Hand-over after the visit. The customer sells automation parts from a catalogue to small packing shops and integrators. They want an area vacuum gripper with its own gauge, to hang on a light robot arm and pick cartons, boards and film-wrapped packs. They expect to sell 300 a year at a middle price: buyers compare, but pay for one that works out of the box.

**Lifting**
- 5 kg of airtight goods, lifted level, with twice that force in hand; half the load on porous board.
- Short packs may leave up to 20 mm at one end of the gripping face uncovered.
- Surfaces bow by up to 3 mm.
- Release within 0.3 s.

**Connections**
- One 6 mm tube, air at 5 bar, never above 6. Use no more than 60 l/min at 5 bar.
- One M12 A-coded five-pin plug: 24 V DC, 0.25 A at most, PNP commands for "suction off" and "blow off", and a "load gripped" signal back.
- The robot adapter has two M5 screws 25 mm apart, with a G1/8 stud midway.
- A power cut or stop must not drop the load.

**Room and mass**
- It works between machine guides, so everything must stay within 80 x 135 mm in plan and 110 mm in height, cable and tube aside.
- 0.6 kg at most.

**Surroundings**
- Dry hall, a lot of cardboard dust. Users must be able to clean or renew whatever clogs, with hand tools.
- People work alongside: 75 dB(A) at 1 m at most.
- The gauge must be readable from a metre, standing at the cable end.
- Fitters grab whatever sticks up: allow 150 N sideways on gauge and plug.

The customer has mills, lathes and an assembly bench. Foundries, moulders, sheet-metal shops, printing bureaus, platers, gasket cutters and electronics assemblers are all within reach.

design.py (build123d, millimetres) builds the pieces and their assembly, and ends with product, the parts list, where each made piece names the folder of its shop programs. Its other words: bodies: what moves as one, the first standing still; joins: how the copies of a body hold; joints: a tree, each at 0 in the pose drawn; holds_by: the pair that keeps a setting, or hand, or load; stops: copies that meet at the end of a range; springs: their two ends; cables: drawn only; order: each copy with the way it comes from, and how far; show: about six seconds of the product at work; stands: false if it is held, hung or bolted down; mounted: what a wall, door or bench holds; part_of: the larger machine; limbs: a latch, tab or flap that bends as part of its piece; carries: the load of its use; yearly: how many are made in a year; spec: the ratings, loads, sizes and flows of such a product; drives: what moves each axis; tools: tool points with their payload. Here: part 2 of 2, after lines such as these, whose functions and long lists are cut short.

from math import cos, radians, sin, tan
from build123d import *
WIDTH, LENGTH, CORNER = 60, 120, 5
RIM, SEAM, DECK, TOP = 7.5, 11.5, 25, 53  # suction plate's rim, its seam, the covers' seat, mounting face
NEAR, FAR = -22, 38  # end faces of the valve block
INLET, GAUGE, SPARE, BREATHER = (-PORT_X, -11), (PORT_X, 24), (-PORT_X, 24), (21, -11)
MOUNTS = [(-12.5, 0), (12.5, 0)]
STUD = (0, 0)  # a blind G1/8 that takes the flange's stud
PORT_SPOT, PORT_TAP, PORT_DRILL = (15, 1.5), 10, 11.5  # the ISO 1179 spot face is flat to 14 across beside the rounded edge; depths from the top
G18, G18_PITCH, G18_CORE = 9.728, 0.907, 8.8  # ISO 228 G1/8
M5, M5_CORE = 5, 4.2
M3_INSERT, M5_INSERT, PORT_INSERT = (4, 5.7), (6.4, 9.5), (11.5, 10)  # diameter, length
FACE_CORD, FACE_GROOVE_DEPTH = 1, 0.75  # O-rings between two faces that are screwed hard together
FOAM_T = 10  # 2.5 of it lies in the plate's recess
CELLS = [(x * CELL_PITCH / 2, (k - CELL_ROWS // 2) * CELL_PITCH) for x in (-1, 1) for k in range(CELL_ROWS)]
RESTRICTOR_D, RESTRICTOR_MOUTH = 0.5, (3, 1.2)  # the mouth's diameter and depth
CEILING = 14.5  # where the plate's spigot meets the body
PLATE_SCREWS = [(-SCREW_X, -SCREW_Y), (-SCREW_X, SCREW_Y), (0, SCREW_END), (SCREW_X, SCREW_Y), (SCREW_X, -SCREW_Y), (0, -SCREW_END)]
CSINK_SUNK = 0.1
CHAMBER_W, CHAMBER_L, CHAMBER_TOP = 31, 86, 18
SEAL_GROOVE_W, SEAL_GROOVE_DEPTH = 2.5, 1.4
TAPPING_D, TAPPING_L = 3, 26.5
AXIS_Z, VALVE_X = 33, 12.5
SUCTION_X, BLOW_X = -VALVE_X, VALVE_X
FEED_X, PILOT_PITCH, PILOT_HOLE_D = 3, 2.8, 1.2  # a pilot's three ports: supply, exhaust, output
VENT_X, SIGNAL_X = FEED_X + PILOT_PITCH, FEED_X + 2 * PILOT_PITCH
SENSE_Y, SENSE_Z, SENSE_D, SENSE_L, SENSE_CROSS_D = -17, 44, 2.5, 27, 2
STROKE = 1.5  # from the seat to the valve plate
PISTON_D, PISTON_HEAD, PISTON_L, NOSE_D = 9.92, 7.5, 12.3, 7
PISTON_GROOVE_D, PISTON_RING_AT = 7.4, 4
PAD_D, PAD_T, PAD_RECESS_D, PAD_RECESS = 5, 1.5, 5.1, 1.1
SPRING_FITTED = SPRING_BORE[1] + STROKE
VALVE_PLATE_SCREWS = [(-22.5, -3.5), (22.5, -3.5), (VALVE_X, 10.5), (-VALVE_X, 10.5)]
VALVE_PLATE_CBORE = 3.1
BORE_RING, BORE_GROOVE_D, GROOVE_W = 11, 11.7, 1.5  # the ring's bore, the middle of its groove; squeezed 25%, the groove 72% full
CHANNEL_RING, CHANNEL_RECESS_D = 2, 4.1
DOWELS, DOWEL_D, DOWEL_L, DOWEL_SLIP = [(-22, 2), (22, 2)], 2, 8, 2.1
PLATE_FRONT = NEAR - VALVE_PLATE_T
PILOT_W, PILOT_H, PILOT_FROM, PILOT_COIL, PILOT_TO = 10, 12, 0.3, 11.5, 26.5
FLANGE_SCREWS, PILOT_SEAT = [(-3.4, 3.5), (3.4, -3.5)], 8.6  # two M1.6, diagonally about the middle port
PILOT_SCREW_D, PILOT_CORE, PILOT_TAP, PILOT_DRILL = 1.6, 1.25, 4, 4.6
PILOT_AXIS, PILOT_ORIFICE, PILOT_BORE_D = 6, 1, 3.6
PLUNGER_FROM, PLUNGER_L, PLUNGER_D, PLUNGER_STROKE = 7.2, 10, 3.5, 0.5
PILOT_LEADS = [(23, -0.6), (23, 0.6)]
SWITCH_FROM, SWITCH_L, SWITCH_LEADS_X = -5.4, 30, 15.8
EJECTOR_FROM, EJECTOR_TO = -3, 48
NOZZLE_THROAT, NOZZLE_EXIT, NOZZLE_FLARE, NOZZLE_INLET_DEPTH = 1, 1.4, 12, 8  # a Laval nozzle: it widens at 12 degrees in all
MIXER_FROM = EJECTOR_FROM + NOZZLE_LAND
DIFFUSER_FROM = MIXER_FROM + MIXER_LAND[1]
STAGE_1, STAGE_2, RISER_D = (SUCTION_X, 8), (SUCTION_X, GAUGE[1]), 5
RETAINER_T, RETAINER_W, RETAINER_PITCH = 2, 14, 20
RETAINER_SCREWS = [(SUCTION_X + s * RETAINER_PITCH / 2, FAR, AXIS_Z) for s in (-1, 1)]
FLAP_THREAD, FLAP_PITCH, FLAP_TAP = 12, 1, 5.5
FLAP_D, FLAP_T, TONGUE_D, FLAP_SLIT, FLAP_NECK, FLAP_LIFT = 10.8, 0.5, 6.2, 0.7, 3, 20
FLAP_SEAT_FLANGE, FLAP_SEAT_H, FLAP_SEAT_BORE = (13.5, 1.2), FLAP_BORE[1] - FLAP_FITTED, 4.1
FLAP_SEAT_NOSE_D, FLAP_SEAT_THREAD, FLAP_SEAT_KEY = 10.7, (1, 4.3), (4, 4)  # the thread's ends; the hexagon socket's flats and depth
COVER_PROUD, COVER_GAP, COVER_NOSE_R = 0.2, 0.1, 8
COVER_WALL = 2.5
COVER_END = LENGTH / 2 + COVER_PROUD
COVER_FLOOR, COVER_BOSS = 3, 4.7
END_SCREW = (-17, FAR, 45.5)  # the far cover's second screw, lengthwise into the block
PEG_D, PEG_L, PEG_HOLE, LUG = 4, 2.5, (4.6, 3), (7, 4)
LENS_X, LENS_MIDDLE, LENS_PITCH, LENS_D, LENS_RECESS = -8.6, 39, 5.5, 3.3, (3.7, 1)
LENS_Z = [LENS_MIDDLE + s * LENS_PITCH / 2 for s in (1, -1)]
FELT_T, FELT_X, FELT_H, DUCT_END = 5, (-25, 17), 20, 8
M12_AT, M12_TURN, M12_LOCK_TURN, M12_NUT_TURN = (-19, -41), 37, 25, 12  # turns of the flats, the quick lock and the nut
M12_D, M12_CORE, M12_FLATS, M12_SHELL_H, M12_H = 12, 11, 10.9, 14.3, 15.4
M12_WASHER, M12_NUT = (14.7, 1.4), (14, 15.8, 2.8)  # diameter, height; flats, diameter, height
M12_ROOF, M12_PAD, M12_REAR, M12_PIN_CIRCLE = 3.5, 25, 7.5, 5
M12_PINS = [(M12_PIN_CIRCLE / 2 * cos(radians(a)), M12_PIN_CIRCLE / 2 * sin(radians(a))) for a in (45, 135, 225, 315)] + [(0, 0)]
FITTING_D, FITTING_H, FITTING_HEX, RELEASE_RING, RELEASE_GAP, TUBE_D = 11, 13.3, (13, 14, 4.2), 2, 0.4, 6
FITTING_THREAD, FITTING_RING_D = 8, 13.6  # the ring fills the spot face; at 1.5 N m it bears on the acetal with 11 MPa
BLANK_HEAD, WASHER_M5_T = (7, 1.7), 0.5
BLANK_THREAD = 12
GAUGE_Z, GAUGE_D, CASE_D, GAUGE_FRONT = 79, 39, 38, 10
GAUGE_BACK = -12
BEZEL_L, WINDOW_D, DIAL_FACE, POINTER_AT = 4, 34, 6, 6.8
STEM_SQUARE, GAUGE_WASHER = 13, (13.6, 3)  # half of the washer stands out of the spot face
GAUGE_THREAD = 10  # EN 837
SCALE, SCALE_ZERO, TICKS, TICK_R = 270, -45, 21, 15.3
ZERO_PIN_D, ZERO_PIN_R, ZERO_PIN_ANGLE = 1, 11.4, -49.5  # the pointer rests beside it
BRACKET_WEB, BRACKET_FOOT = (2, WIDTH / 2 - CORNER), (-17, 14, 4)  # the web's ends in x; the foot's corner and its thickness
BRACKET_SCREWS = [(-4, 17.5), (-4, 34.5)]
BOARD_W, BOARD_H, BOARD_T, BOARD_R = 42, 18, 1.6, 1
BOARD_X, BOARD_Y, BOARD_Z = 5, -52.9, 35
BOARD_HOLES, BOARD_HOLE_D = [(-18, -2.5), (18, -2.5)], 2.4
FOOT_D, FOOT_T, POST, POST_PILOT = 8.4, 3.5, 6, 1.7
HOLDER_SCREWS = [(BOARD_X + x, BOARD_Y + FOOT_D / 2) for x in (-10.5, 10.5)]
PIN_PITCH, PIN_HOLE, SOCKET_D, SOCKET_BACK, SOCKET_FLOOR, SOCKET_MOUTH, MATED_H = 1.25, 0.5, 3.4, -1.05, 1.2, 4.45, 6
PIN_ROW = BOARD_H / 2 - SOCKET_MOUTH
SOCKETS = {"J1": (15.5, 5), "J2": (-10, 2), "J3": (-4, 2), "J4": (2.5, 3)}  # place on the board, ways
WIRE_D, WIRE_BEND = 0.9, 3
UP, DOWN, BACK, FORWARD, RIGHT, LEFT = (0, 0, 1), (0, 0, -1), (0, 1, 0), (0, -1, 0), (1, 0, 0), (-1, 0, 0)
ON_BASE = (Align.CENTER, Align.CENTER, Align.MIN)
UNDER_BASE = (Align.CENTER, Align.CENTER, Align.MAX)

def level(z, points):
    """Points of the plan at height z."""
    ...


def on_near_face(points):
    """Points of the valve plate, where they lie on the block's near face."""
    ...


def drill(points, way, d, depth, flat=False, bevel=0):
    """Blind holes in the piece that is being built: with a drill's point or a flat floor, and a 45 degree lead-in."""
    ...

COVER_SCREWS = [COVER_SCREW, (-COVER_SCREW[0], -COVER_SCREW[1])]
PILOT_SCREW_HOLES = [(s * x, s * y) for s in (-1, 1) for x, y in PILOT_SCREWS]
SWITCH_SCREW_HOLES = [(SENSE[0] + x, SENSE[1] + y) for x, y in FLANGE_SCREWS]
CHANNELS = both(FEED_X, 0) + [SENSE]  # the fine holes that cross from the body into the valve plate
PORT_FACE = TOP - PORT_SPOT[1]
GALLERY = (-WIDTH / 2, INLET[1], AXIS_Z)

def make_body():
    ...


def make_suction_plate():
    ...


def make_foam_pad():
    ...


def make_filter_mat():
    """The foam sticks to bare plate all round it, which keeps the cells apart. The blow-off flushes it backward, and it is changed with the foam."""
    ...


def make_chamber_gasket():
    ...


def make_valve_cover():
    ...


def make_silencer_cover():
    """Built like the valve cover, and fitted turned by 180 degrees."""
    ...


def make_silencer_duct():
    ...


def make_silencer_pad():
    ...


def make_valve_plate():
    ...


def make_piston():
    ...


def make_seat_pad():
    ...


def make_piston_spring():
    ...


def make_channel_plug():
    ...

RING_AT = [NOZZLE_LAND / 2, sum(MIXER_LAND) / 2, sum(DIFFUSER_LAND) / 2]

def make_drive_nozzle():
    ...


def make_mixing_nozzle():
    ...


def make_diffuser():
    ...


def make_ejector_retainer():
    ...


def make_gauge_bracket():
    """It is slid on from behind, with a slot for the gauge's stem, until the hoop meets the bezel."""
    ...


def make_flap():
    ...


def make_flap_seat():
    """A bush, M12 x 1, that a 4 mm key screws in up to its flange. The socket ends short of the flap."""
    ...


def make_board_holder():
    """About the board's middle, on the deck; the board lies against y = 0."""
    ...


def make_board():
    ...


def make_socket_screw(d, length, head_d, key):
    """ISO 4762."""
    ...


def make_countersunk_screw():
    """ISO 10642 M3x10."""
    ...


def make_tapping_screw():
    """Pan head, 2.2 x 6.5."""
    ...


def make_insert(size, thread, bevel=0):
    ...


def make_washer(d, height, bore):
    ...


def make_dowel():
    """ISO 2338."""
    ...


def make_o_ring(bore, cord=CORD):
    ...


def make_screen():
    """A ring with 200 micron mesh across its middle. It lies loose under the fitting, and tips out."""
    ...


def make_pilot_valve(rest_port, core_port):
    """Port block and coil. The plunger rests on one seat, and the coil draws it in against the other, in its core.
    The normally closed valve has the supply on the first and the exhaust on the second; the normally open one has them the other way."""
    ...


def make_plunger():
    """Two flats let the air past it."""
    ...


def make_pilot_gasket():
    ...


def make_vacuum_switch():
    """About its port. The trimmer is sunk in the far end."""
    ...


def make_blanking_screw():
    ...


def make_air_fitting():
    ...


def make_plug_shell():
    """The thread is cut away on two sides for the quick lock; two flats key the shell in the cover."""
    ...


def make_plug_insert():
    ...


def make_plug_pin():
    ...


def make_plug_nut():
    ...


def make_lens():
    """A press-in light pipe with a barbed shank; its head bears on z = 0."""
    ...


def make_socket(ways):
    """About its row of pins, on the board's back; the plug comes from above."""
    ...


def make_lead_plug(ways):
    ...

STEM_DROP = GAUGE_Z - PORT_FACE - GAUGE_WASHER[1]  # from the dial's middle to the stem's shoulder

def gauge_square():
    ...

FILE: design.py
def make_gauge_stem():
    with BuildPart() as stem:
        add(gauge_square())
        with Locations(Plane((0, -STEM_DROP, 0), z_dir=FORWARD)):
            Cylinder(G18 / 2, GAUGE_THREAD, align=ON_BASE)
        drill([(0, -STEM_DROP - GAUGE_THREAD, 0)], BACK, TAPPING_D, GAUGE_THREAD + 8)
    return stem.part


def make_gauge_case():
    with BuildPart() as case:
        with Locations((0, 0, GAUGE_BACK)):
            Cylinder(CASE_D / 2, GAUGE_FRONT - 2 - GAUGE_BACK, align=ON_BASE)
        fillet(case.edges().sort_by(Axis.Z)[0], 1.5)
        drill([(0, 0, GAUGE_BACK + 1)], UP, CASE_D - 1.2, GAUGE_FRONT - GAUGE_BACK, flat=True)
        add(gauge_square(), mode=Mode.SUBTRACT)
    return case.part


def make_gauge_bezel():
    with BuildPart() as bezel:
        with Locations((0, 0, GAUGE_FRONT)):
            Cylinder(GAUGE_D / 2, BEZEL_L, align=UNDER_BASE)
        fillet(bezel.edges().sort_by(Axis.Z)[-1], 1.6)
        drill([(0, 0, GAUGE_FRONT - 1)], DOWN, CASE_D, BEZEL_L, flat=True)
        drill([(0, 0, GAUGE_FRONT)], DOWN, WINDOW_D, 1, flat=True, bevel=0.6)
    return bezel.part


def make_gauge_window():
    with BuildPart() as window:
        Cylinder(CASE_D / 2, 1, align=ON_BASE)
    return window.part


def make_gauge_dial():
    """0 to -1 bar, counter-clockwise: a long tick each 0.1 bar, and a short one between."""
    with BuildPart() as dial:
        Cylinder(CASE_D / 2 - 0.6, 0.5, align=UNDER_BASE)
        Hole(0.65)
        for start, count, length, width in ((TICK_R, TICKS, 1.5, 0.4), (TICK_R - 1.4, TICKS // 2 + 1, 1.6, 0.6)):
            with PolarLocations(start, count, SCALE_ZERO, SCALE, endpoint=True):
                Cylinder(width / 2, length, rotation=(0, -90, 0), align=ON_BASE, mode=Mode.SUBTRACT)
        with PolarLocations(ZERO_PIN_R, 1, ZERO_PIN_ANGLE):
            Cylinder(ZERO_PIN_D / 2, 1.4, align=ON_BASE)
    return dial.part


def make_gauge_pointer():
    with BuildPart() as pointer:
        with BuildSketch():
            Circle(2.4)
            Polygon((-8, -1.25), (0, -0.6), (1.5, -0.85), (14.6, -0.15), (14.6, 0.15), (1.5, 0.85), (0, 0.6), (-8, 1.25), align=None)
        extrude(amount=0.4)
        Hole(0.6)
    return pointer.part


def make_gauge_arbor():
    with BuildPart() as arbor:
        Cylinder(0.6, 0.7, align=ON_BASE)
        Cylinder(0.6, POINTER_AT - DIAL_FACE + 0.55, align=UNDER_BASE)
        with Locations((0, 0, DIAL_FACE - POINTER_AT - 0.55)):
            Cylinder(1.5, 1.5, align=UNDER_BASE)  # pinion
        with Locations((0, 0, -0.05)):
            Cylinder(1, POINTER_AT - DIAL_FACE - 0.1, align=UNDER_BASE)  # collar
    return arbor.part


# ---- Places
TO_BACK, TO_FRONT, FLIPPED = (-90, 0, 0), (90, 0, 0), (180, 0, 0)  # where a piece's z points
PISTON_Y = NEAR + STROKE
FELT_END = COVER_END - COVER_WALL
FLAP_Z = CHAMBER_TOP + FLAP_SEAT_H
SIDES = {"suction": 180, "blow-off": 0}  # the pilots lie to the left and to the right
PLUNGER_Y = PLATE_FRONT - PILOT_AXIS
COVER_SEATS = [*[(at, (0, 0, 0)) for at in level(DECK, COVER_SCREWS)], (END_SCREW, TO_BACK)]
CHANNEL_SEALS = [*on_near_face(CHANNELS), (0, PLATE_FRONT, SENSE_Z)]


def on_gauge(z):
    return (GAUGE[0], GAUGE[1] - z, GAUGE_Z)


def on_socket(name):
    return (BOARD_X + SOCKETS[name][0], BOARD_Y, BOARD_Z + PIN_ROW)


if __name__ == "__main__":
    body, suction_plate, foam_pad, chamber_gasket = make_body(), make_suction_plate(), make_foam_pad(), make_chamber_gasket()
    valve_cover, silencer_cover, silencer_duct, silencer_pad = make_valve_cover(), make_silencer_cover(), make_silencer_duct(), make_silencer_pad()
    valve_plate, filter_mat, channel_plug = make_valve_plate(), make_filter_mat(), make_channel_plug()
    piston, seat_pad, piston_spring = make_piston(), make_seat_pad(), make_piston_spring()
    drive_nozzle, mixing_nozzle, diffuser, retainer = make_drive_nozzle(), make_mixing_nozzle(), make_diffuser(), make_ejector_retainer()
    flap, flap_seat, screen, board, board_holder = make_flap(), make_flap_seat(), make_screen(), make_board(), make_board_holder()
    small_insert, mounting_insert, port_insert = make_insert(M3_INSERT, 3), make_insert(M5_INSERT, 5, 0.2), make_insert(PORT_INSERT, G18, 0.2)
    short_screw, long_screw, pilot_screw = make_socket_screw(3, 8, 5.5, 2.5), make_socket_screw(3, 10, 5.5, 2.5), make_socket_screw(PILOT_SCREW_D, 12, 3, 1.5)
    plate_screw, board_screw, dowel = make_countersunk_screw(), make_tapping_screw(), make_dowel()
    piston_ring, small_ring, middle_ring, large_ring = make_o_ring(7), make_o_ring(7.5), make_o_ring(8.5), make_o_ring(9.5)
    bore_ring, channel_ring = make_o_ring(BORE_RING, FACE_CORD), make_o_ring(CHANNEL_RING, FACE_CORD)
    suction_pilot, blow_pilot, suction_plunger, blow_plunger = make_pilot_valve(FEED_X, VENT_X), make_pilot_valve(VENT_X, FEED_X), make_plunger(), make_plunger()
    pilot_gasket, vacuum_switch, blanking_screw, air_fitting, lens = make_pilot_gasket(), make_vacuum_switch(), make_blanking_screw(), make_air_fitting(), make_lens()
    sealing_washer, gauge_washer = make_washer(BLANK_HEAD[0], WASHER_M5_T + 0.1, M5), make_washer(*GAUGE_WASHER, G18 + 0.1)
    plug_washer, fitting_ring = make_washer(*M12_WASHER, M12_D + 0.1), make_washer(FITTING_RING_D, PORT_SPOT[1], G18 + 0.1)
    plug_shell, plug_insert, plug_pin, plug_nut = make_plug_shell(), make_plug_insert(), make_plug_pin(), make_plug_nut()
    supply_socket, coil_socket, switch_socket = make_socket(5), make_socket(2), make_socket(3)
    supply_plug, coil_plug, switch_plug = make_lead_plug(5), make_lead_plug(2), make_lead_plug(3)
    gauge_stem, gauge_case, gauge_bezel, gauge_window = make_gauge_stem(), make_gauge_case(), make_gauge_bezel(), make_gauge_window()
    gauge_dial, gauge_pointer, gauge_arbor, gauge_bracket = make_gauge_dial(), make_gauge_pointer(), make_gauge_arbor(), make_gauge_bracket()
    assembly = Compound(children=[
        Location((0, 0, 0)) * body,  # Body-1
        Location((0, 0, 0)) * suction_plate,  # Suction plate-1
        Location((0, 0, 0)) * foam_pad,  # Foam pad-1
        *[Location(at) * filter_mat for at in level(FOAM_T, CELLS)],  # Filter mat
        Location((0, 0, CEILING - SEAL_GROOVE_DEPTH)) * chamber_gasket,  # Chamber gasket-1
        *[Location((x, y, FOAM_T + CSINK_SUNK), FLIPPED) * plate_screw for x, y in PLATE_SCREWS],  # Plate screw
        *[Location((x, y, CEILING), FLIPPED) * small_insert for x, y in PLATE_SCREWS],  # Plate insert
        *[Location(*seat) * small_insert for seat in COVER_SEATS],  # Cover insert
        *[Location(at, TO_FRONT) * small_insert for at in on_near_face(VALVE_PLATE_SCREWS)],  # Valve plate insert
        *[Location((x, y, TOP)) * mounting_insert for x, y in MOUNTS],  # Mounting insert
        *[Location(at) * small_insert for at in level(TOP, BRACKET_SCREWS)],  # Bracket insert
        Location((*STUD, TOP)) * port_insert,  # Port insert-1
        Location(GALLERY, (0, 90, 0)) * channel_plug,  # Channel plug-1
        Location((SUCTION_X, EJECTOR_FROM, AXIS_Z), TO_BACK) * drive_nozzle,  # Drive nozzle-1
        Location((SUCTION_X, MIXER_FROM, AXIS_Z), TO_BACK) * mixing_nozzle,  # Mixing nozzle-1
        Location((SUCTION_X, DIFFUSER_FROM, AXIS_Z), TO_BACK) * diffuser,  # Diffuser-1
        Location((SUCTION_X, EJECTOR_FROM + RING_AT[0], AXIS_Z), TO_BACK) * small_ring,  # Nozzle ring-1
        Location((SUCTION_X, MIXER_FROM + RING_AT[1], AXIS_Z), TO_BACK) * middle_ring,  # Mixer ring-1
        Location((SUCTION_X, DIFFUSER_FROM + RING_AT[2], AXIS_Z), TO_BACK) * large_ring,  # Diffuser ring-1
        Location((SUCTION_X, FAR, AXIS_Z), TO_BACK) * retainer,  # Ejector retainer-1
        *[Location((x, y + RETAINER_T, z), TO_BACK) * short_screw for x, y, z in RETAINER_SCREWS],  # Retainer screw
        Location((*STAGE_2, FLAP_Z)) * flap,  # Flap-1
        Location((*STAGE_2, CHAMBER_TOP)) * flap_seat,  # Flap seat-1
        Location((*INLET, TOP - PORT_DRILL)) * screen,  # Screen-1
        *[Location((x, PISTON_Y, AXIS_Z), TO_BACK) * piston for x in (SUCTION_X, BLOW_X)],  # Piston
        *[Location((x, PISTON_Y + PISTON_RING_AT, AXIS_Z), TO_BACK) * piston_ring for x in (SUCTION_X, BLOW_X)],  # Piston ring
        *[Location((x, PISTON_Y + PISTON_L - PAD_RECESS, AXIS_Z), TO_BACK) * seat_pad for x in (SUCTION_X, BLOW_X)],  # Seat pad
        *[Location((x, NEAR, AXIS_Z), TO_BACK) * piston_spring for x in (SUCTION_X, BLOW_X)],  # Piston spring
        *[Location((x, y + DOWEL_L / 2, z), TO_FRONT) * dowel for x, y, z in on_near_face(DOWELS)],  # Dowel
        *[Location((x, NEAR - FACE_GROOVE_DEPTH / 2, AXIS_Z), TO_FRONT) * bore_ring for x in (SUCTION_X, BLOW_X)],  # Bore ring
        *[Location((x, y - FACE_GROOVE_DEPTH / 2, z), TO_FRONT) * channel_ring for x, y, z in CHANNEL_SEALS],  # Channel ring
        Location((0, NEAR, AXIS_Z), TO_FRONT) * valve_plate,  # Valve plate-1
        *[Location((x, PLATE_FRONT + VALVE_PLATE_CBORE, z), TO_FRONT) * long_screw for x, _, z in on_near_face(VALVE_PLATE_SCREWS)],  # Valve plate screw
        *[Location((0, PLATE_FRONT, AXIS_Z), (90, 0, turn)) * pilot_gasket for turn in SIDES.values()],  # Pilot gasket
        Location((0, PLATE_FRONT, AXIS_Z), (90, 0, SIDES["suction"])) * suction_pilot,  # Suction pilot-1
        Location((0, PLATE_FRONT, AXIS_Z), (90, 0, SIDES["blow-off"])) * blow_pilot,  # Blow-off pilot-1
        Location((-PLUNGER_FROM, PLUNGER_Y, AXIS_Z), (0, -90, 0)) * suction_plunger,  # Suction plunger-1
        Location((PLUNGER_FROM, PLUNGER_Y, AXIS_Z), (0, 90, 0)) * blow_plunger,  # Blow-off plunger-1
        *[Location((x, PLATE_FRONT - PILOT_SEAT, z), TO_FRONT) * pilot_screw for x, _, z in on_near_face(PILOT_SCREW_HOLES)],  # Pilot screw
        Location((0, PLATE_FRONT, SENSE_Z), TO_FRONT) * vacuum_switch,  # Vacuum switch-1
        *[Location((x, PLATE_FRONT - PILOT_SEAT, z), TO_FRONT) * pilot_screw for x, _, z in on_near_face(SWITCH_SCREW_HOLES)],  # Switch screw
        Location((BOARD_X, BOARD_Y, DECK)) * board_holder,  # Board holder-1
        *[Location((x, y, DECK + FOOT_T)) * long_screw for x, y in HOLDER_SCREWS],  # Holder screw
        Location((BOARD_X, BOARD_Y, BOARD_Z), TO_FRONT) * board,  # Board-1
        *[Location((BOARD_X + x, BOARD_Y - BOARD_T, BOARD_Z + y), TO_FRONT) * board_screw for x, y in BOARD_HOLES],  # Board screw
        Location(on_socket("J1")) * supply_socket,  # Supply socket-1
        *[Location(on_socket(name)) * coil_socket for name in ("J2", "J3")],  # Coil socket
        Location(on_socket("J4")) * switch_socket,  # Switch socket-1
        Location(on_socket("J1")) * supply_plug,  # Supply lead plug-1
        *[Location(on_socket(name)) * coil_plug for name in ("J2", "J3")],  # Coil lead plug
        Location(on_socket("J4")) * switch_plug,  # Switch lead plug-1
        Location((0, 0, DECK)) * valve_cover,  # Valve cover-1
        *[Location((LENS_X, LENS_RECESS[1] - COVER_END, z), TO_FRONT) * lens for z in LENS_Z],  # Lens
        Location((*M12_AT, TOP), (0, 0, M12_TURN)) * plug_shell,  # M12 shell-1
        Location((*M12_AT, TOP)) * plug_insert,  # M12 insert-1
        *[Location((M12_AT[0] + x, M12_AT[1] + y, TOP - M12_REAR)) * plug_pin for x, y in M12_PINS],  # M12 pin
        Location((*M12_AT, TOP)) * plug_washer,  # M12 washer-1
        Location((*M12_AT, TOP + M12_WASHER[1]), (0, 0, M12_NUT_TURN)) * plug_nut,  # M12 nut-1
        Location((0, 0, DECK), (0, 0, 180)) * silencer_cover,  # Silencer cover-1
        Location((0, FELT_END, AXIS_Z), TO_FRONT) * silencer_pad,  # Silencer pad-1
        *[Location((0, FELT_END - k * FELT_T, AXIS_Z), TO_FRONT) * silencer_duct for k in (1, 2)],  # Silencer duct
        *[Location(*seat) * Location((0, 0, COVER_FLOOR)) * short_screw for seat in COVER_SEATS],  # Cover screw
        Location((*INLET, PORT_FACE)) * fitting_ring,  # Fitting ring-1
        Location((*INLET, TOP)) * air_fitting,  # Air fitting-1
        Location((*SPARE, TOP)) * sealing_washer,  # Sealing washer-1
        Location((*SPARE, TOP + WASHER_M5_T)) * blanking_screw,  # Blanking screw-1
        Location((*GAUGE, PORT_FACE)) * gauge_washer,  # Gauge washer-1
        Location(on_gauge(0), TO_FRONT) * gauge_stem,  # Gauge stem-1
        Location(on_gauge(0), TO_FRONT) * gauge_case,  # Gauge case-1
        Location(on_gauge(0), TO_FRONT) * gauge_bezel,  # Gauge bezel-1
        Location(on_gauge(GAUGE_FRONT - 2), TO_FRONT) * gauge_window,  # Gauge window-1
        Location(on_gauge(DIAL_FACE), TO_FRONT) * gauge_dial,  # Gauge dial-1
        Location(on_gauge(POINTER_AT), (90, 0, SCALE_ZERO)) * gauge_pointer,  # Gauge pointer-1
        Location(on_gauge(POINTER_AT), TO_FRONT) * gauge_arbor,  # Gauge arbor-1
        Location((0, 0, 0)) * gauge_bracket,  # Gauge bracket-1
        *[Location((x, y, TOP + BRACKET_FOOT[2])) * long_screw for x, y in BRACKET_SCREWS],  # Bracket screw
    ])


# ---- The product


def copies(name, count):
    return [f"{name}-{k}" for k in range(1, count + 1)]


def made(folder, material, finish, **more):
    return {"folder": folder, "material": material, "finish": finish, **more}


def bought(name, material, finish, grams, *threads):
    return {"bought": name, "material": material, "finish": finish, "grams": grams, **({"threads": list(threads)} if threads else {})}


def thread(male, d, pitch, start, end):
    return {"male": male, "d": d, "pitch": pitch, "from": list(start), "to": list(end)}


def put(names, way=None, travel=30):
    step = {"put": [names] if isinstance(names, str) else names}
    return {**step, "from": list(way), "travel": travel} if way else step


def wire(colour, socket, pin, *corners):
    """From the first corner along the others, then up, over and down into its lead's plug; pin 1 is the leftmost. Each corner is a bend of WIRE_BEND."""
    x, y, z = on_socket(socket)
    end = Vector(x + (pin - (SOCKETS[socket][1] + 1) / 2) * PIN_PITCH, y + SOCKET_D / 2, z + MATED_H)
    (_, lane, low), top = corners[-1], end.Z + WIRE_BEND
    way = [*map(Vector, corners), Vector(end.X, lane, low), Vector(end.X, lane, top), Vector(end.X, end.Y, top), end]
    points = []
    for a, b in zip(way, way[1:]):
        heading = (b - a).normalized()
        for at in (a + heading * WIRE_BEND * (a is not way[0]), b - heading * WIRE_BEND * (b is not end)):
            if not points or (at - points[-1][0]).length > 0.01:
                points.append((at, heading))
    return {"d": WIRE_D, "finish": f"{colour} plastic", "through": [["frame", [round(v, 2) for v in at], [round(v) for v in heading]] for at, heading in points]}


UNIT_FRONT = PLATE_FRONT - PILOT_H  # where the leads leave the pilots and the switch
LANE = UNIT_FRONT - WIRE_BEND - 1


def supply_wire(pin, colour):
    """The five are bonded side by side into a ribbon that stands on edge. It folds once over the suction pilot, and runs along the switch."""
    x, y = M12_AT[0] + M12_PINS[pin - 1][0], M12_AT[1] + M12_PINS[pin - 1][1]
    z, back, side = TOP - M12_REAR - WIRE_BEND - (pin - 1) * WIRE_D, PLATE_FRONT - 1, SWITCH_FROM - 1.5
    return wire(colour, "J1", pin, (x, y, TOP - M12_REAR), (x, y, z), (x, back, z), (side, back, z), (side, UNIT_FRONT - 1.5, z))


def coil_wire(side, socket, pin, colour):
    x, y = PILOT_LEADS[pin - 1]
    return wire(colour, socket, pin, (side * x, UNIT_FRONT, AXIS_Z + side * y), (side * x, LANE, AXIS_Z + side * y))


def switch_wire(pin, colour):
    """It hangs in a loop between the switch and the board."""
    x, low = SWITCH_LEADS_X + (2 - pin) * WIRE_D, AXIS_Z + 1 + pin * WIRE_D
    return wire(colour, "J4", pin, (x, UNIT_FRONT, SENSE_Z + 2), (x, LANE, SENSE_Z + 2), (x, LANE, low))


GAUGE_UNIT = "vacuum gauge 40 mm, 0 to -1 bar, class 2.5, G1/8 below"
M12_UNIT = "M12 panel plug, A-coded, 5 pins, rear mounting, with leads, 60 V 4 A"
NC_PILOT = "solenoid valve 3/2 normally closed, 10 mm, three-port flange, 24 V 1 W, 0 to 7 bar"
NO_PILOT = "solenoid valve 3/2 normally open, 10 mm, three-port flange, 24 V 1 W, 0 to 7 bar"
GAUGE_PARTS = [f"Gauge {name}-1" for name in ("stem", "case", "bezel", "window", "dial", "pointer", "arbor")]
M12_PARTS = ["M12 shell-1", "M12 insert-1", *copies("M12 pin", 5)]
SOCKET_PARTS = ["Supply socket-1", *copies("Coil socket", 2), "Switch socket-1"]
LEAD_PLUGS = ["Supply lead plug-1", *copies("Coil lead plug", 2), "Switch lead plug-1"]
WHITE, GREY = "#f0eeec plastic", "#797b8e plastic"
INLET_MOUTH = [*INLET, TOP + FITTING_H]
EXHAUST_MOUTH = [DUCT_END, COVER_END - 1, AXIS_Z]
CELL_MOUTH = [*CELLS[-1], 1]
FLAP_ROOT = TONGUE_D / 2 + FLAP_SLIT / 4

product = {
    "name": "Area vacuum gripper 120 x 60 with gauge",
    "yearly": 300,
    "pieces": {
        "Body": made("body", "acetal (POM)", WHITE, threads=[thread(False, FLAP_THREAD, FLAP_PITCH, (*STAGE_2, CHAMBER_TOP), (*STAGE_2, CHAMBER_TOP + FLAP_TAP))]),
        "Suction plate": made("suction_plate", "ABS", WHITE),
        "Foam pad": made("foam_pad", "foam", "black foam"),  # closed-cell EPDM with an adhesive back
        "Filter mat": made("filter_mat", "felt", "white felt"),  # polyester filter fleece of 100 micron, stuck on by its rim
        "Chamber gasket": made("chamber_gasket", "foam", "black foam"),  # EPDM sponge
        "Valve cover": made("valve_cover", "PA12", GREY),
        "Silencer cover": made("silencer_cover", "PA12", GREY),
        "Silencer duct": made("silencer_duct", "felt", "grey felt"),
        "Silencer pad": made("silencer_pad", "felt", "grey felt"),
        "Valve plate": made("valve_plate", "aluminium 6061-T6", "aluminium"),
        "Piston": made("piston", "aluminium 6061-T6", "aluminium"),
        "Seat pad": made("seat_pad", "rubber NBR", "black rubber"),
        "Piston spring": made("piston_spring", "stainless steel 304", "stainless steel"),
        "Channel plug": made("channel_plug", "brass C360", "brass"),
        "Drive nozzle": made("drive_nozzle", "brass C360", "brass"),
        "Mixing nozzle": made("mixing_nozzle", "brass C360", "brass"),
        "Diffuser": made("diffuser", "brass C360", "brass"),
        "Ejector retainer": made("ejector_retainer", "stainless steel 304", "stainless steel"),
        "Gauge bracket": made("gauge_bracket", "aluminium 6061-T6", "aluminium"),
        "Flap": made("flap", "rubber NBR", "black rubber"),
        "Flap seat": made("flap_seat", "brass C360", "brass", threads=[thread(True, FLAP_THREAD, FLAP_PITCH, *[(0, 0, z) for z in FLAP_SEAT_THREAD])]),
        "Board holder": made("board_holder", "PA12", GREY),
        "Board": made("board", "FR4", "black plastic"),
        "Plate screw": {"bought": "ISO10642 M3x10"},
        "Cover screw": {"bought": "ISO4762 M3x8"},
        "Retainer screw": {"bought": "ISO4762 M3x8"},
        "Valve plate screw": {"bought": "ISO4762 M3x10"},
        "Holder screw": {"bought": "ISO4762 M3x10"},
        "Bracket screw": {"bought": "ISO4762 M3x10"},
        "Pilot screw": {"bought": "ISO4762 M1.6x12"},
        "Switch screw": {"bought": "ISO4762 M1.6x12"},
        "Board screw": {"bought": "TAPPING 2.2x6.5"},
        "Dowel": {"bought": "ISO2338 2x8"},
        "Plate insert": {"bought": "INSERT M3x5.7"},
        "Cover insert": {"bought": "INSERT M3x5.7"},
        "Valve plate insert": {"bought": "INSERT M3x5.7"},
        "Bracket insert": {"bought": "INSERT M3x5.7"},
        "Mounting insert": bought("knurled heat-set insert M5 x 9.5", "brass", "brass", 1.1, thread(False, 5, 0.8, (0, 0, 0), (0, 0, -M5_INSERT[1]))),
        "Port insert": bought("knurled heat-set insert G1/8 x 10", "brass", "brass", 3, thread(False, G18, G18_PITCH, (0, 0, 0), (0, 0, -PORT_INSERT[1]))),
        "Piston ring": {"bought": "ORING 7x1.5", "material": "rubber NBR"},
        "Nozzle ring": {"bought": "ORING 7.5x1.5", "material": "rubber NBR"},
        "Mixer ring": {"bought": "ORING 8.5x1.5", "material": "rubber NBR"},
        "Diffuser ring": {"bought": "ORING 9.5x1.5", "material": "rubber NBR"},
        "Bore ring": {"bought": "ORING 11x1", "material": "rubber NBR"},
        "Channel ring": {"bought": "ORING 2x1", "material": "rubber NBR"},
        "Fitting ring": bought("polyamide sealing ring G1/8, 1.5 thick", "PA6", "white plastic", 0.1),
        "Screen": bought("drop-in mesh screen for G1/8 ports, 200 micron", "stainless steel 304", "stainless steel", 0.4),
        "Suction pilot": bought(NC_PILOT, "PBT-GF30", "black plastic", 9),
        "Suction plunger": bought(NC_PILOT, "stainless steel 430", "steel", 0.5),
        "Blow-off pilot": bought(NO_PILOT, "PBT-GF30", "black plastic", 9),
        "Blow-off plunger": bought(NO_PILOT, "stainless steel 430", "steel", 0.5),
        "Pilot gasket": bought("flange gasket for 10 mm pilots", "rubber NBR", "black rubber", 0.1),
        "Vacuum switch": bought("electronic vacuum switch, 10 mm flange type, 30 long, PNP normally open, trimmer for 0 to -1 bar, 24 V 0.4 W", "PBT-GF30", "dark grey plastic", 6),
        "Sealing washer": bought("sealing washer M5", "rubber NBR", "light grey rubber", 0.1),
        "Blanking screw": bought("blanking screw M5 x 12", "brass", "nickel", 2.2, thread(True, 5, 0.8, (0, 0, 0), (0, 0, -BLANK_THREAD))),
        "Air fitting": bought("push-in fitting G1/8 for 6 mm tube", "brass", "nickel", 11, thread(True, G18, G18_PITCH, (0, 0, 0), (0, 0, -FITTING_THREAD))),
        "M12 shell": bought(M12_UNIT, "zinc", "nickel", 6, thread(True, M12_D, 1, (0, 0, 0), (0, 0, M12_SHELL_H))),
        "M12 insert": bought(M12_UNIT, "PA6-GF30", "black plastic", 1.5),
        "M12 pin": bought(M12_UNIT, "brass", "gold", 0.15),
        "M12 washer": bought("fibre washer 12 x 15", "phenolic laminate", "#626064 plastic", 0.1),
        "M12 nut": bought("thin nut M12 x 1, 14 across flats", "brass", "nickel", 1.5, thread(False, M12_D, 1, (0, 0, 0), (0, 0, M12_NUT[2]))),
        "Lens": bought("press-in light pipe 3 mm", "PC", "clear", 0.05),

        "Supply socket": bought("PicoBlade right-angle header 53048, 5 ways", "PA6", "#efe6d0 plastic", 0.15),
        "Coil socket": bought("PicoBlade right-angle header 53048, 2 ways", "PA6", "#efe6d0 plastic", 0.07),
        "Switch socket": bought("PicoBlade right-angle header 53048, 3 ways", "PA6", "#efe6d0 plastic", 0.1),
        "Supply lead plug": bought("PicoBlade crimp housing 51021, 5 ways", "PA6", "white plastic", 0.1),
        "Coil lead plug": bought("PicoBlade crimp housing 51021, 2 ways", "PA6", "white plastic", 0.05),
        "Switch lead plug": bought("PicoBlade crimp housing 51021, 3 ways", "PA6", "white plastic", 0.07),
        "Gauge washer": bought("polyamide sealing ring G1/8, 3 thick", "PA6", "black plastic", 0.2),
        "Gauge stem": bought(GAUGE_UNIT, "brass", "brass", 21, thread(True, G18, G18_PITCH, (0, -STEM_DROP, 0), (0, -STEM_DROP - GAUGE_THREAD, 0))),
        "Gauge case": bought(GAUGE_UNIT, "steel DC01", "chrome", 21),
        "Gauge bezel": bought(GAUGE_UNIT, "steel DC01", "chrome", 3.5),
        "Gauge window": bought(GAUGE_UNIT, "acrylic", "clear", 1.5),
        "Gauge dial": {**bought(GAUGE_UNIT, "aluminium 5052-H32", "white paint", 1.5), "inside": "black paint"},
        "Gauge pointer": bought(GAUGE_UNIT, "aluminium 5052-H32", "black paint", 0.1),
        "Gauge arbor": bought(GAUGE_UNIT, "brass", "copper", 0.1),
    },
    "bodies": {
        "frame": ["Body-1"],
        "suction plunger": ["Suction plunger-1"],
        "blow-off plunger": ["Blow-off plunger-1"],
        "suction piston": ["Piston-1", "Piston ring-1", "Seat pad-1"],
        "blow-off piston": ["Piston-2", "Piston ring-2", "Seat pad-2"],
        "pointer": ["Gauge pointer-1", "Gauge arbor-1"],
    },
    # Screws in metal threads have a polyamide locking patch; the plug's nut and the gauge, turned to face the plug, are set in thread sealant
    "joins": [
        # The inserts are melted in, and their knurls aren't drawn
        *[[name, "Body-1", "press"] for name in copies("Plate insert", 6) + copies("Cover insert", 3) + copies("Valve plate insert", 4) + copies("Mounting insert", 2) + copies("Bracket insert", 2)],
        *[[name, "Body-1", "press"] for name in ("Port insert-1", "Channel plug-1")],
        ["Drive nozzle-1", "Mixing nozzle-1", "glue"],  # retaining compound; the shoulders carry the air's thrust
        ["Mixing nozzle-1", "Diffuser-1", "glue"],
        *[[f"Seat pad-{k}", f"Piston-{k}", "glue"] for k in (1, 2)],
        *[[name, "Suction plate-1", "glue"] for name in (*copies("Filter mat", len(CELLS)), "Foam pad-1")],
        *[[name, "Valve cover-1", "press"] for name in copies("Lens", 2)],
        *[[name, "Board-1", "solder"] for name in SOCKET_PARTS],
        ["M12 insert-1", "M12 shell-1", "press"],
        ["Gauge bezel-1", "Gauge case-1", "press"],
        ["Gauge bracket-1", "Gauge bezel-1", "glue"],  # silicone adhesive, which also fills the hoop's play round the case
        *[[plug, socket, "press"] for plug, socket in zip(LEAD_PLUGS, SOCKET_PARTS)],  # plugged in, and kept by a friction lock
    ],
    # The foam gives 5 mm on a load, 2.5 short of the plate's rim. It does so by its material, and has no joint
    "joints": [
        {"name": "suction pilot", "type": "slide", "on": "frame", "moves": "suction plunger", "at": [-PLUNGER_FROM, PLUNGER_Y, AXIS_Z], "axis": list(LEFT), "range": [0, PLUNGER_STROKE]},
        {"name": "blow-off pilot", "type": "slide", "on": "frame", "moves": "blow-off plunger", "at": [PLUNGER_FROM, PLUNGER_Y, AXIS_Z], "axis": list(RIGHT), "range": [0, PLUNGER_STROKE]},
        {"name": "suction valve", "type": "slide", "on": "frame", "moves": "suction piston", "at": [SUCTION_X, PISTON_Y, AXIS_Z], "axis": list(FORWARD), "range": [0, STROKE]},
        {"name": "blow-off valve", "type": "slide", "on": "frame", "moves": "blow-off piston", "at": [BLOW_X, PISTON_Y, AXIS_Z], "axis": list(FORWARD), "range": [0, STROKE]},
        {"name": "pointer", "type": "hinge", "on": "frame", "moves": "pointer", "at": list(on_gauge(POINTER_AT)), "axis": list(FORWARD), "range": [0, SCALE], "holds_by": "load"},
    ],
    "limbs": [{"name": "flap", "of": "Flap-1", "box": [[-TONGUE_D / 2 - 0.1, -TONGUE_D / 2 - 0.1, -1], [TONGUE_D / 2 + 0.1, FLAP_ROOT, 1]],
               "at": [STAGE_2[0], STAGE_2[1] + FLAP_ROOT, FLAP_Z + FLAP_T / 2], "axis": list(LEFT), "range": [0, FLAP_LIFT]}],
    "stops": [
        *[{"joint": f"{side} pilot", "at": end, "between": [f"{side.capitalize()} plunger-1", f"{side.capitalize()} pilot-1"]} for side in SIDES for end in (0, PLUNGER_STROKE)],
        *[{"joint": f"{side} valve", "at": 0, "between": [f"Seat pad-{k}", "Body-1"]} for k, side in enumerate(SIDES, 1)],
        *[{"joint": f"{side} valve", "at": STROKE, "between": [f"Piston-{k}", "Valve plate-1"]} for k, side in enumerate(SIDES, 1)],
    ],
    "springs": [{"copy": f"Piston spring-{k}", "from": ["frame", [x, NEAR, AXIS_Z]], "to": [f"{side} piston", [x, NEAR + SPRING_FITTED, AXIS_Z]]}
                for k, (side, x) in enumerate(zip(SIDES, (SUCTION_X, BLOW_X)), 1)],
    "drives": [
        *[{"joint": f"{side} pilot", "by": [f"{side.capitalize()} pilot-1", f"{side.capitalize()} plunger-1"], "rated": 1, "peak": 1.5, "speed": 50} for side in SIDES],
        # Each piston is an air cylinder in the body: 5 bar (6 at most) on the 59 mm2 round its pad, less 12 N of spring.
        *[{"joint": f"{side} valve", "by": ["Body-1", f"Piston-{k}"], "rated": 17, "peak": 23, "speed": 60} for k, side in enumerate(SIDES, 1)],
    ],
    "tools": [{"on": "Foam pad-1", "at": [0, 0, 0], "payload_kg": 5}],  # airtight goods, lifted level; half of it on porous goods
    # One rail: 24 V DC from the robot's tool connector, M12 pins 1 (plus) and 3 (0 V), 0.2 A at most, through the supply lead to J1 and the 0.5 A fuse F1.
    # Suction pilot, 42 mA: M12 pin 2 (PNP, suction off) drives Q1; coil lead to J2; upper lens.
    # Blow-off pilot, 42 mA: M12 pin 5 (PNP, blow-off) drives Q2; coil lead to J3; lower lens.
    # Vacuum switch, 17 mA: fed from J4; its PNP output (load gripped, 50 mA) goes through the resettable fuse F2 to M12 pin 4.
    # It is set to -0.7 bar. There the first stage (26 l/min free, -0.88 bar shut) draws 5.3 l/min, and an open cell leaks 1.9: it takes eight
    # covered cells, which hold 99 N, twice the rated load. An empty face stands at -0.3 bar. For small or porous, lighter loads the trimmer sets it lower.
    # The stop circuit is the robot's: with the 24 V cut both coils drop, suction stays on and the load stays held.
    "cables": [
        *[supply_wire(pin, colour) for pin, colour in enumerate(("brown", "white", "blue", "black", "grey"), 1)],
        *[coil_wire(side, socket, pin, colour) for side, socket in ((-1, "J2"), (1, "J3")) for pin, colour in ((1, "red"), (2, "black"))],
        *[switch_wire(pin, colour) for pin, colour in enumerate(("brown", "black", "blue"), 1)],
    ],
    "order": [
        put("Body-1"),
        put(copies("Plate insert", 6), DOWN),
        put(["Cover insert-1", "Cover insert-2", *copies("Mounting insert", 2), *copies("Bracket insert", 2), "Port insert-1"], UP, 45),
        put("Cover insert-3", BACK),
        put(copies("Valve plate insert", 4), FORWARD, 50),
        put("Channel plug-1", LEFT, 15),
        {"group": "ejector", "steps": [
            put("Diffuser-1"), put("Mixing nozzle-1", FORWARD), put("Drive nozzle-1", FORWARD),
            put("Diffuser ring-1", BACK), put("Mixer ring-1", FORWARD), put("Nozzle ring-1", FORWARD)]},
        put("@ejector", BACK, 70),
        put("Ejector retainer-1", BACK),
        put(copies("Retainer screw", 2), BACK, 35),
        *[step for k, side in enumerate(SIDES, 1) for step in (
            {"group": f"{side} piston", "steps": [put(f"Piston-{k}"), put(f"Seat pad-{k}", BACK, 10), put(f"Piston ring-{k}", BACK, 15)]},
            put(f"@{side} piston", FORWARD, 55))],
        put(copies("Piston spring", 2) + copies("Dowel", 2), FORWARD, 50),
        {"group": "valve plate", "steps": [put("Valve plate-1"), put(copies("Bore ring", 2) + copies("Channel ring", 3), BACK, 10)]},
        put("@valve plate", FORWARD, 45),
        put(copies("Valve plate screw", 4), FORWARD, 50),
        *[step for k, side in enumerate(SIDES, 1) for step in (
            {"group": f"{side} pilot", "steps": [put([f"{side.capitalize()} pilot-1", f"{side.capitalize()} plunger-1"]), put(f"Pilot gasket-{k}", BACK, 10)]},
            put(f"@{side} pilot", FORWARD, 35))],
        {"group": "switch", "steps": [put("Vacuum switch-1"), put("Channel ring-4", BACK, 10)]},
        put("@switch", FORWARD, 35),
        put(copies("Pilot screw", 4) + copies("Switch screw", 2), FORWARD, 40),
        put("Board holder-1", UP, 35),
        put(copies("Holder screw", 2), UP, 40),
        {"group": "board", "steps": [put("Board-1"), put(SOCKET_PARTS, BACK, 10)]},
        put("@board", FORWARD, 20),
        put(copies("Board screw", 2), FORWARD, 20),
        put([*copies("Coil lead plug", 2), "Switch lead plug-1"], UP, 10),
        {"group": "valve cover", "steps": [
            put("Valve cover-1"), put(copies("Lens", 2), FORWARD, 10), put(M12_PARTS, DOWN, 50), put("M12 washer-1", UP, 20), put("M12 nut-1", UP, 20)]},
        put("Supply lead plug-1", UP, 10),  # the cover lies beside the body, on its ribbon
        {"put": ["@valve cover"], "path": [[0, -PEG_L - COVER_GAP, 0], [0, 0, 35]]},
        {"group": "silencer", "steps": [put("Silencer cover-1"), put("Silencer pad-1", DOWN), put("Silencer duct-1", DOWN), put("Silencer duct-2", DOWN)]},
        put("@silencer", BACK),
        put("Cover screw-3", BACK, 40),
        put(copies("Cover screw", 2), UP, 40),
        put("Flap-1", DOWN, 20),
        put("Flap seat-1", DOWN, 20),
        {"group": "suction plate", "steps": [put("Suction plate-1"), put("Chamber gasket-1", UP, 10)]},
        put("@suction plate", DOWN, 20),
        put(copies("Plate screw", 6), DOWN, 20),
        put(copies("Filter mat", len(CELLS)), DOWN, 20),
        put("Foam pad-1", DOWN, 20),
        put("Screen-1", UP, 20),
        put(["Fitting ring-1", "Sealing washer-1", "Gauge washer-1"], UP, 15),
        put(["Air fitting-1", "Blanking screw-1"], UP, 25),
        put(GAUGE_PARTS, UP, 25),
        put("Gauge bracket-1", BACK, 40),
        put(copies("Bracket screw", 2), UP, 40),
    ],
    "show": [
        {"move": {"suction valve": STROKE, "flap": FLAP_LIFT}, "seconds": 0.6},
        {"move": {"pointer": 0.3 * SCALE}, "seconds": 0.8},
        {"move": {"flap": 0, "pointer": 0.8 * SCALE}, "seconds": 1.6},
        {"move": {"suction pilot": PLUNGER_STROKE}, "light": True, "seconds": 0.4},
        {"move": {"suction valve": 0, "blow-off pilot": PLUNGER_STROKE}, "seconds": 0.5},
        {"move": {"blow-off valve": STROKE}, "seconds": 0.4},
        {"move": {"pointer": 0}, "seconds": 0.7},
        {"move": {"flap": FLAP_LIFT}, "seconds": 0.3},
        {"move": {"blow-off pilot": 0, "blow-off valve": 0, "flap": 0}, "seconds": 0.5},
        {"move": {"suction pilot": 0}, "light": False, "seconds": 0.4},
    ],
    "part_of": "robot arm",
    "stands": False,
    "mounted": [*copies("Mounting insert", 2), "Port insert-1"],
    "carries": [{"on": ["Suction plate-1"], "newtons": 98}],
    "spec": {
        "size": [None, LENGTH, 100],
        "grams": 500,
        "volts": 24, "watts": 2.6,
        "mates": [["Port insert-1", "G1/8"], ["Mounting insert-1", "M5"], ["Mounting insert-2", "M5"]],
        "loads": [{"in": "Body-1", "bar": 6}, {"on": "M12 shell-1", "newtons": 150, "way": list(RIGHT)}, {"on": "Gauge case-1", "newtons": 150, "way": list(RIGHT)}],
        "flows": [
            {"of": "air", "bar": 0.8, "in": CELL_MOUTH, "out": EXHAUST_MOUTH, "open": {"suction valve": STROKE}, "bore": RESTRICTOR_D},  # suction: 0.8 bar under the room's pressure
            {"of": "air", "bar": 6, "in": INLET_MOUTH, "out": EXHAUST_MOUTH, "open": {"suction valve": STROKE}, "shut": {"suction valve": 0}, "bore": NOZZLE_THROAT},
            {"of": "air", "bar": 6, "in": INLET_MOUTH, "out": CELL_MOUTH, "open": {"blow-off valve": STROKE}, "shut": {"blow-off valve": 0}, "bore": RESTRICTOR_D},
        ],
    },
}
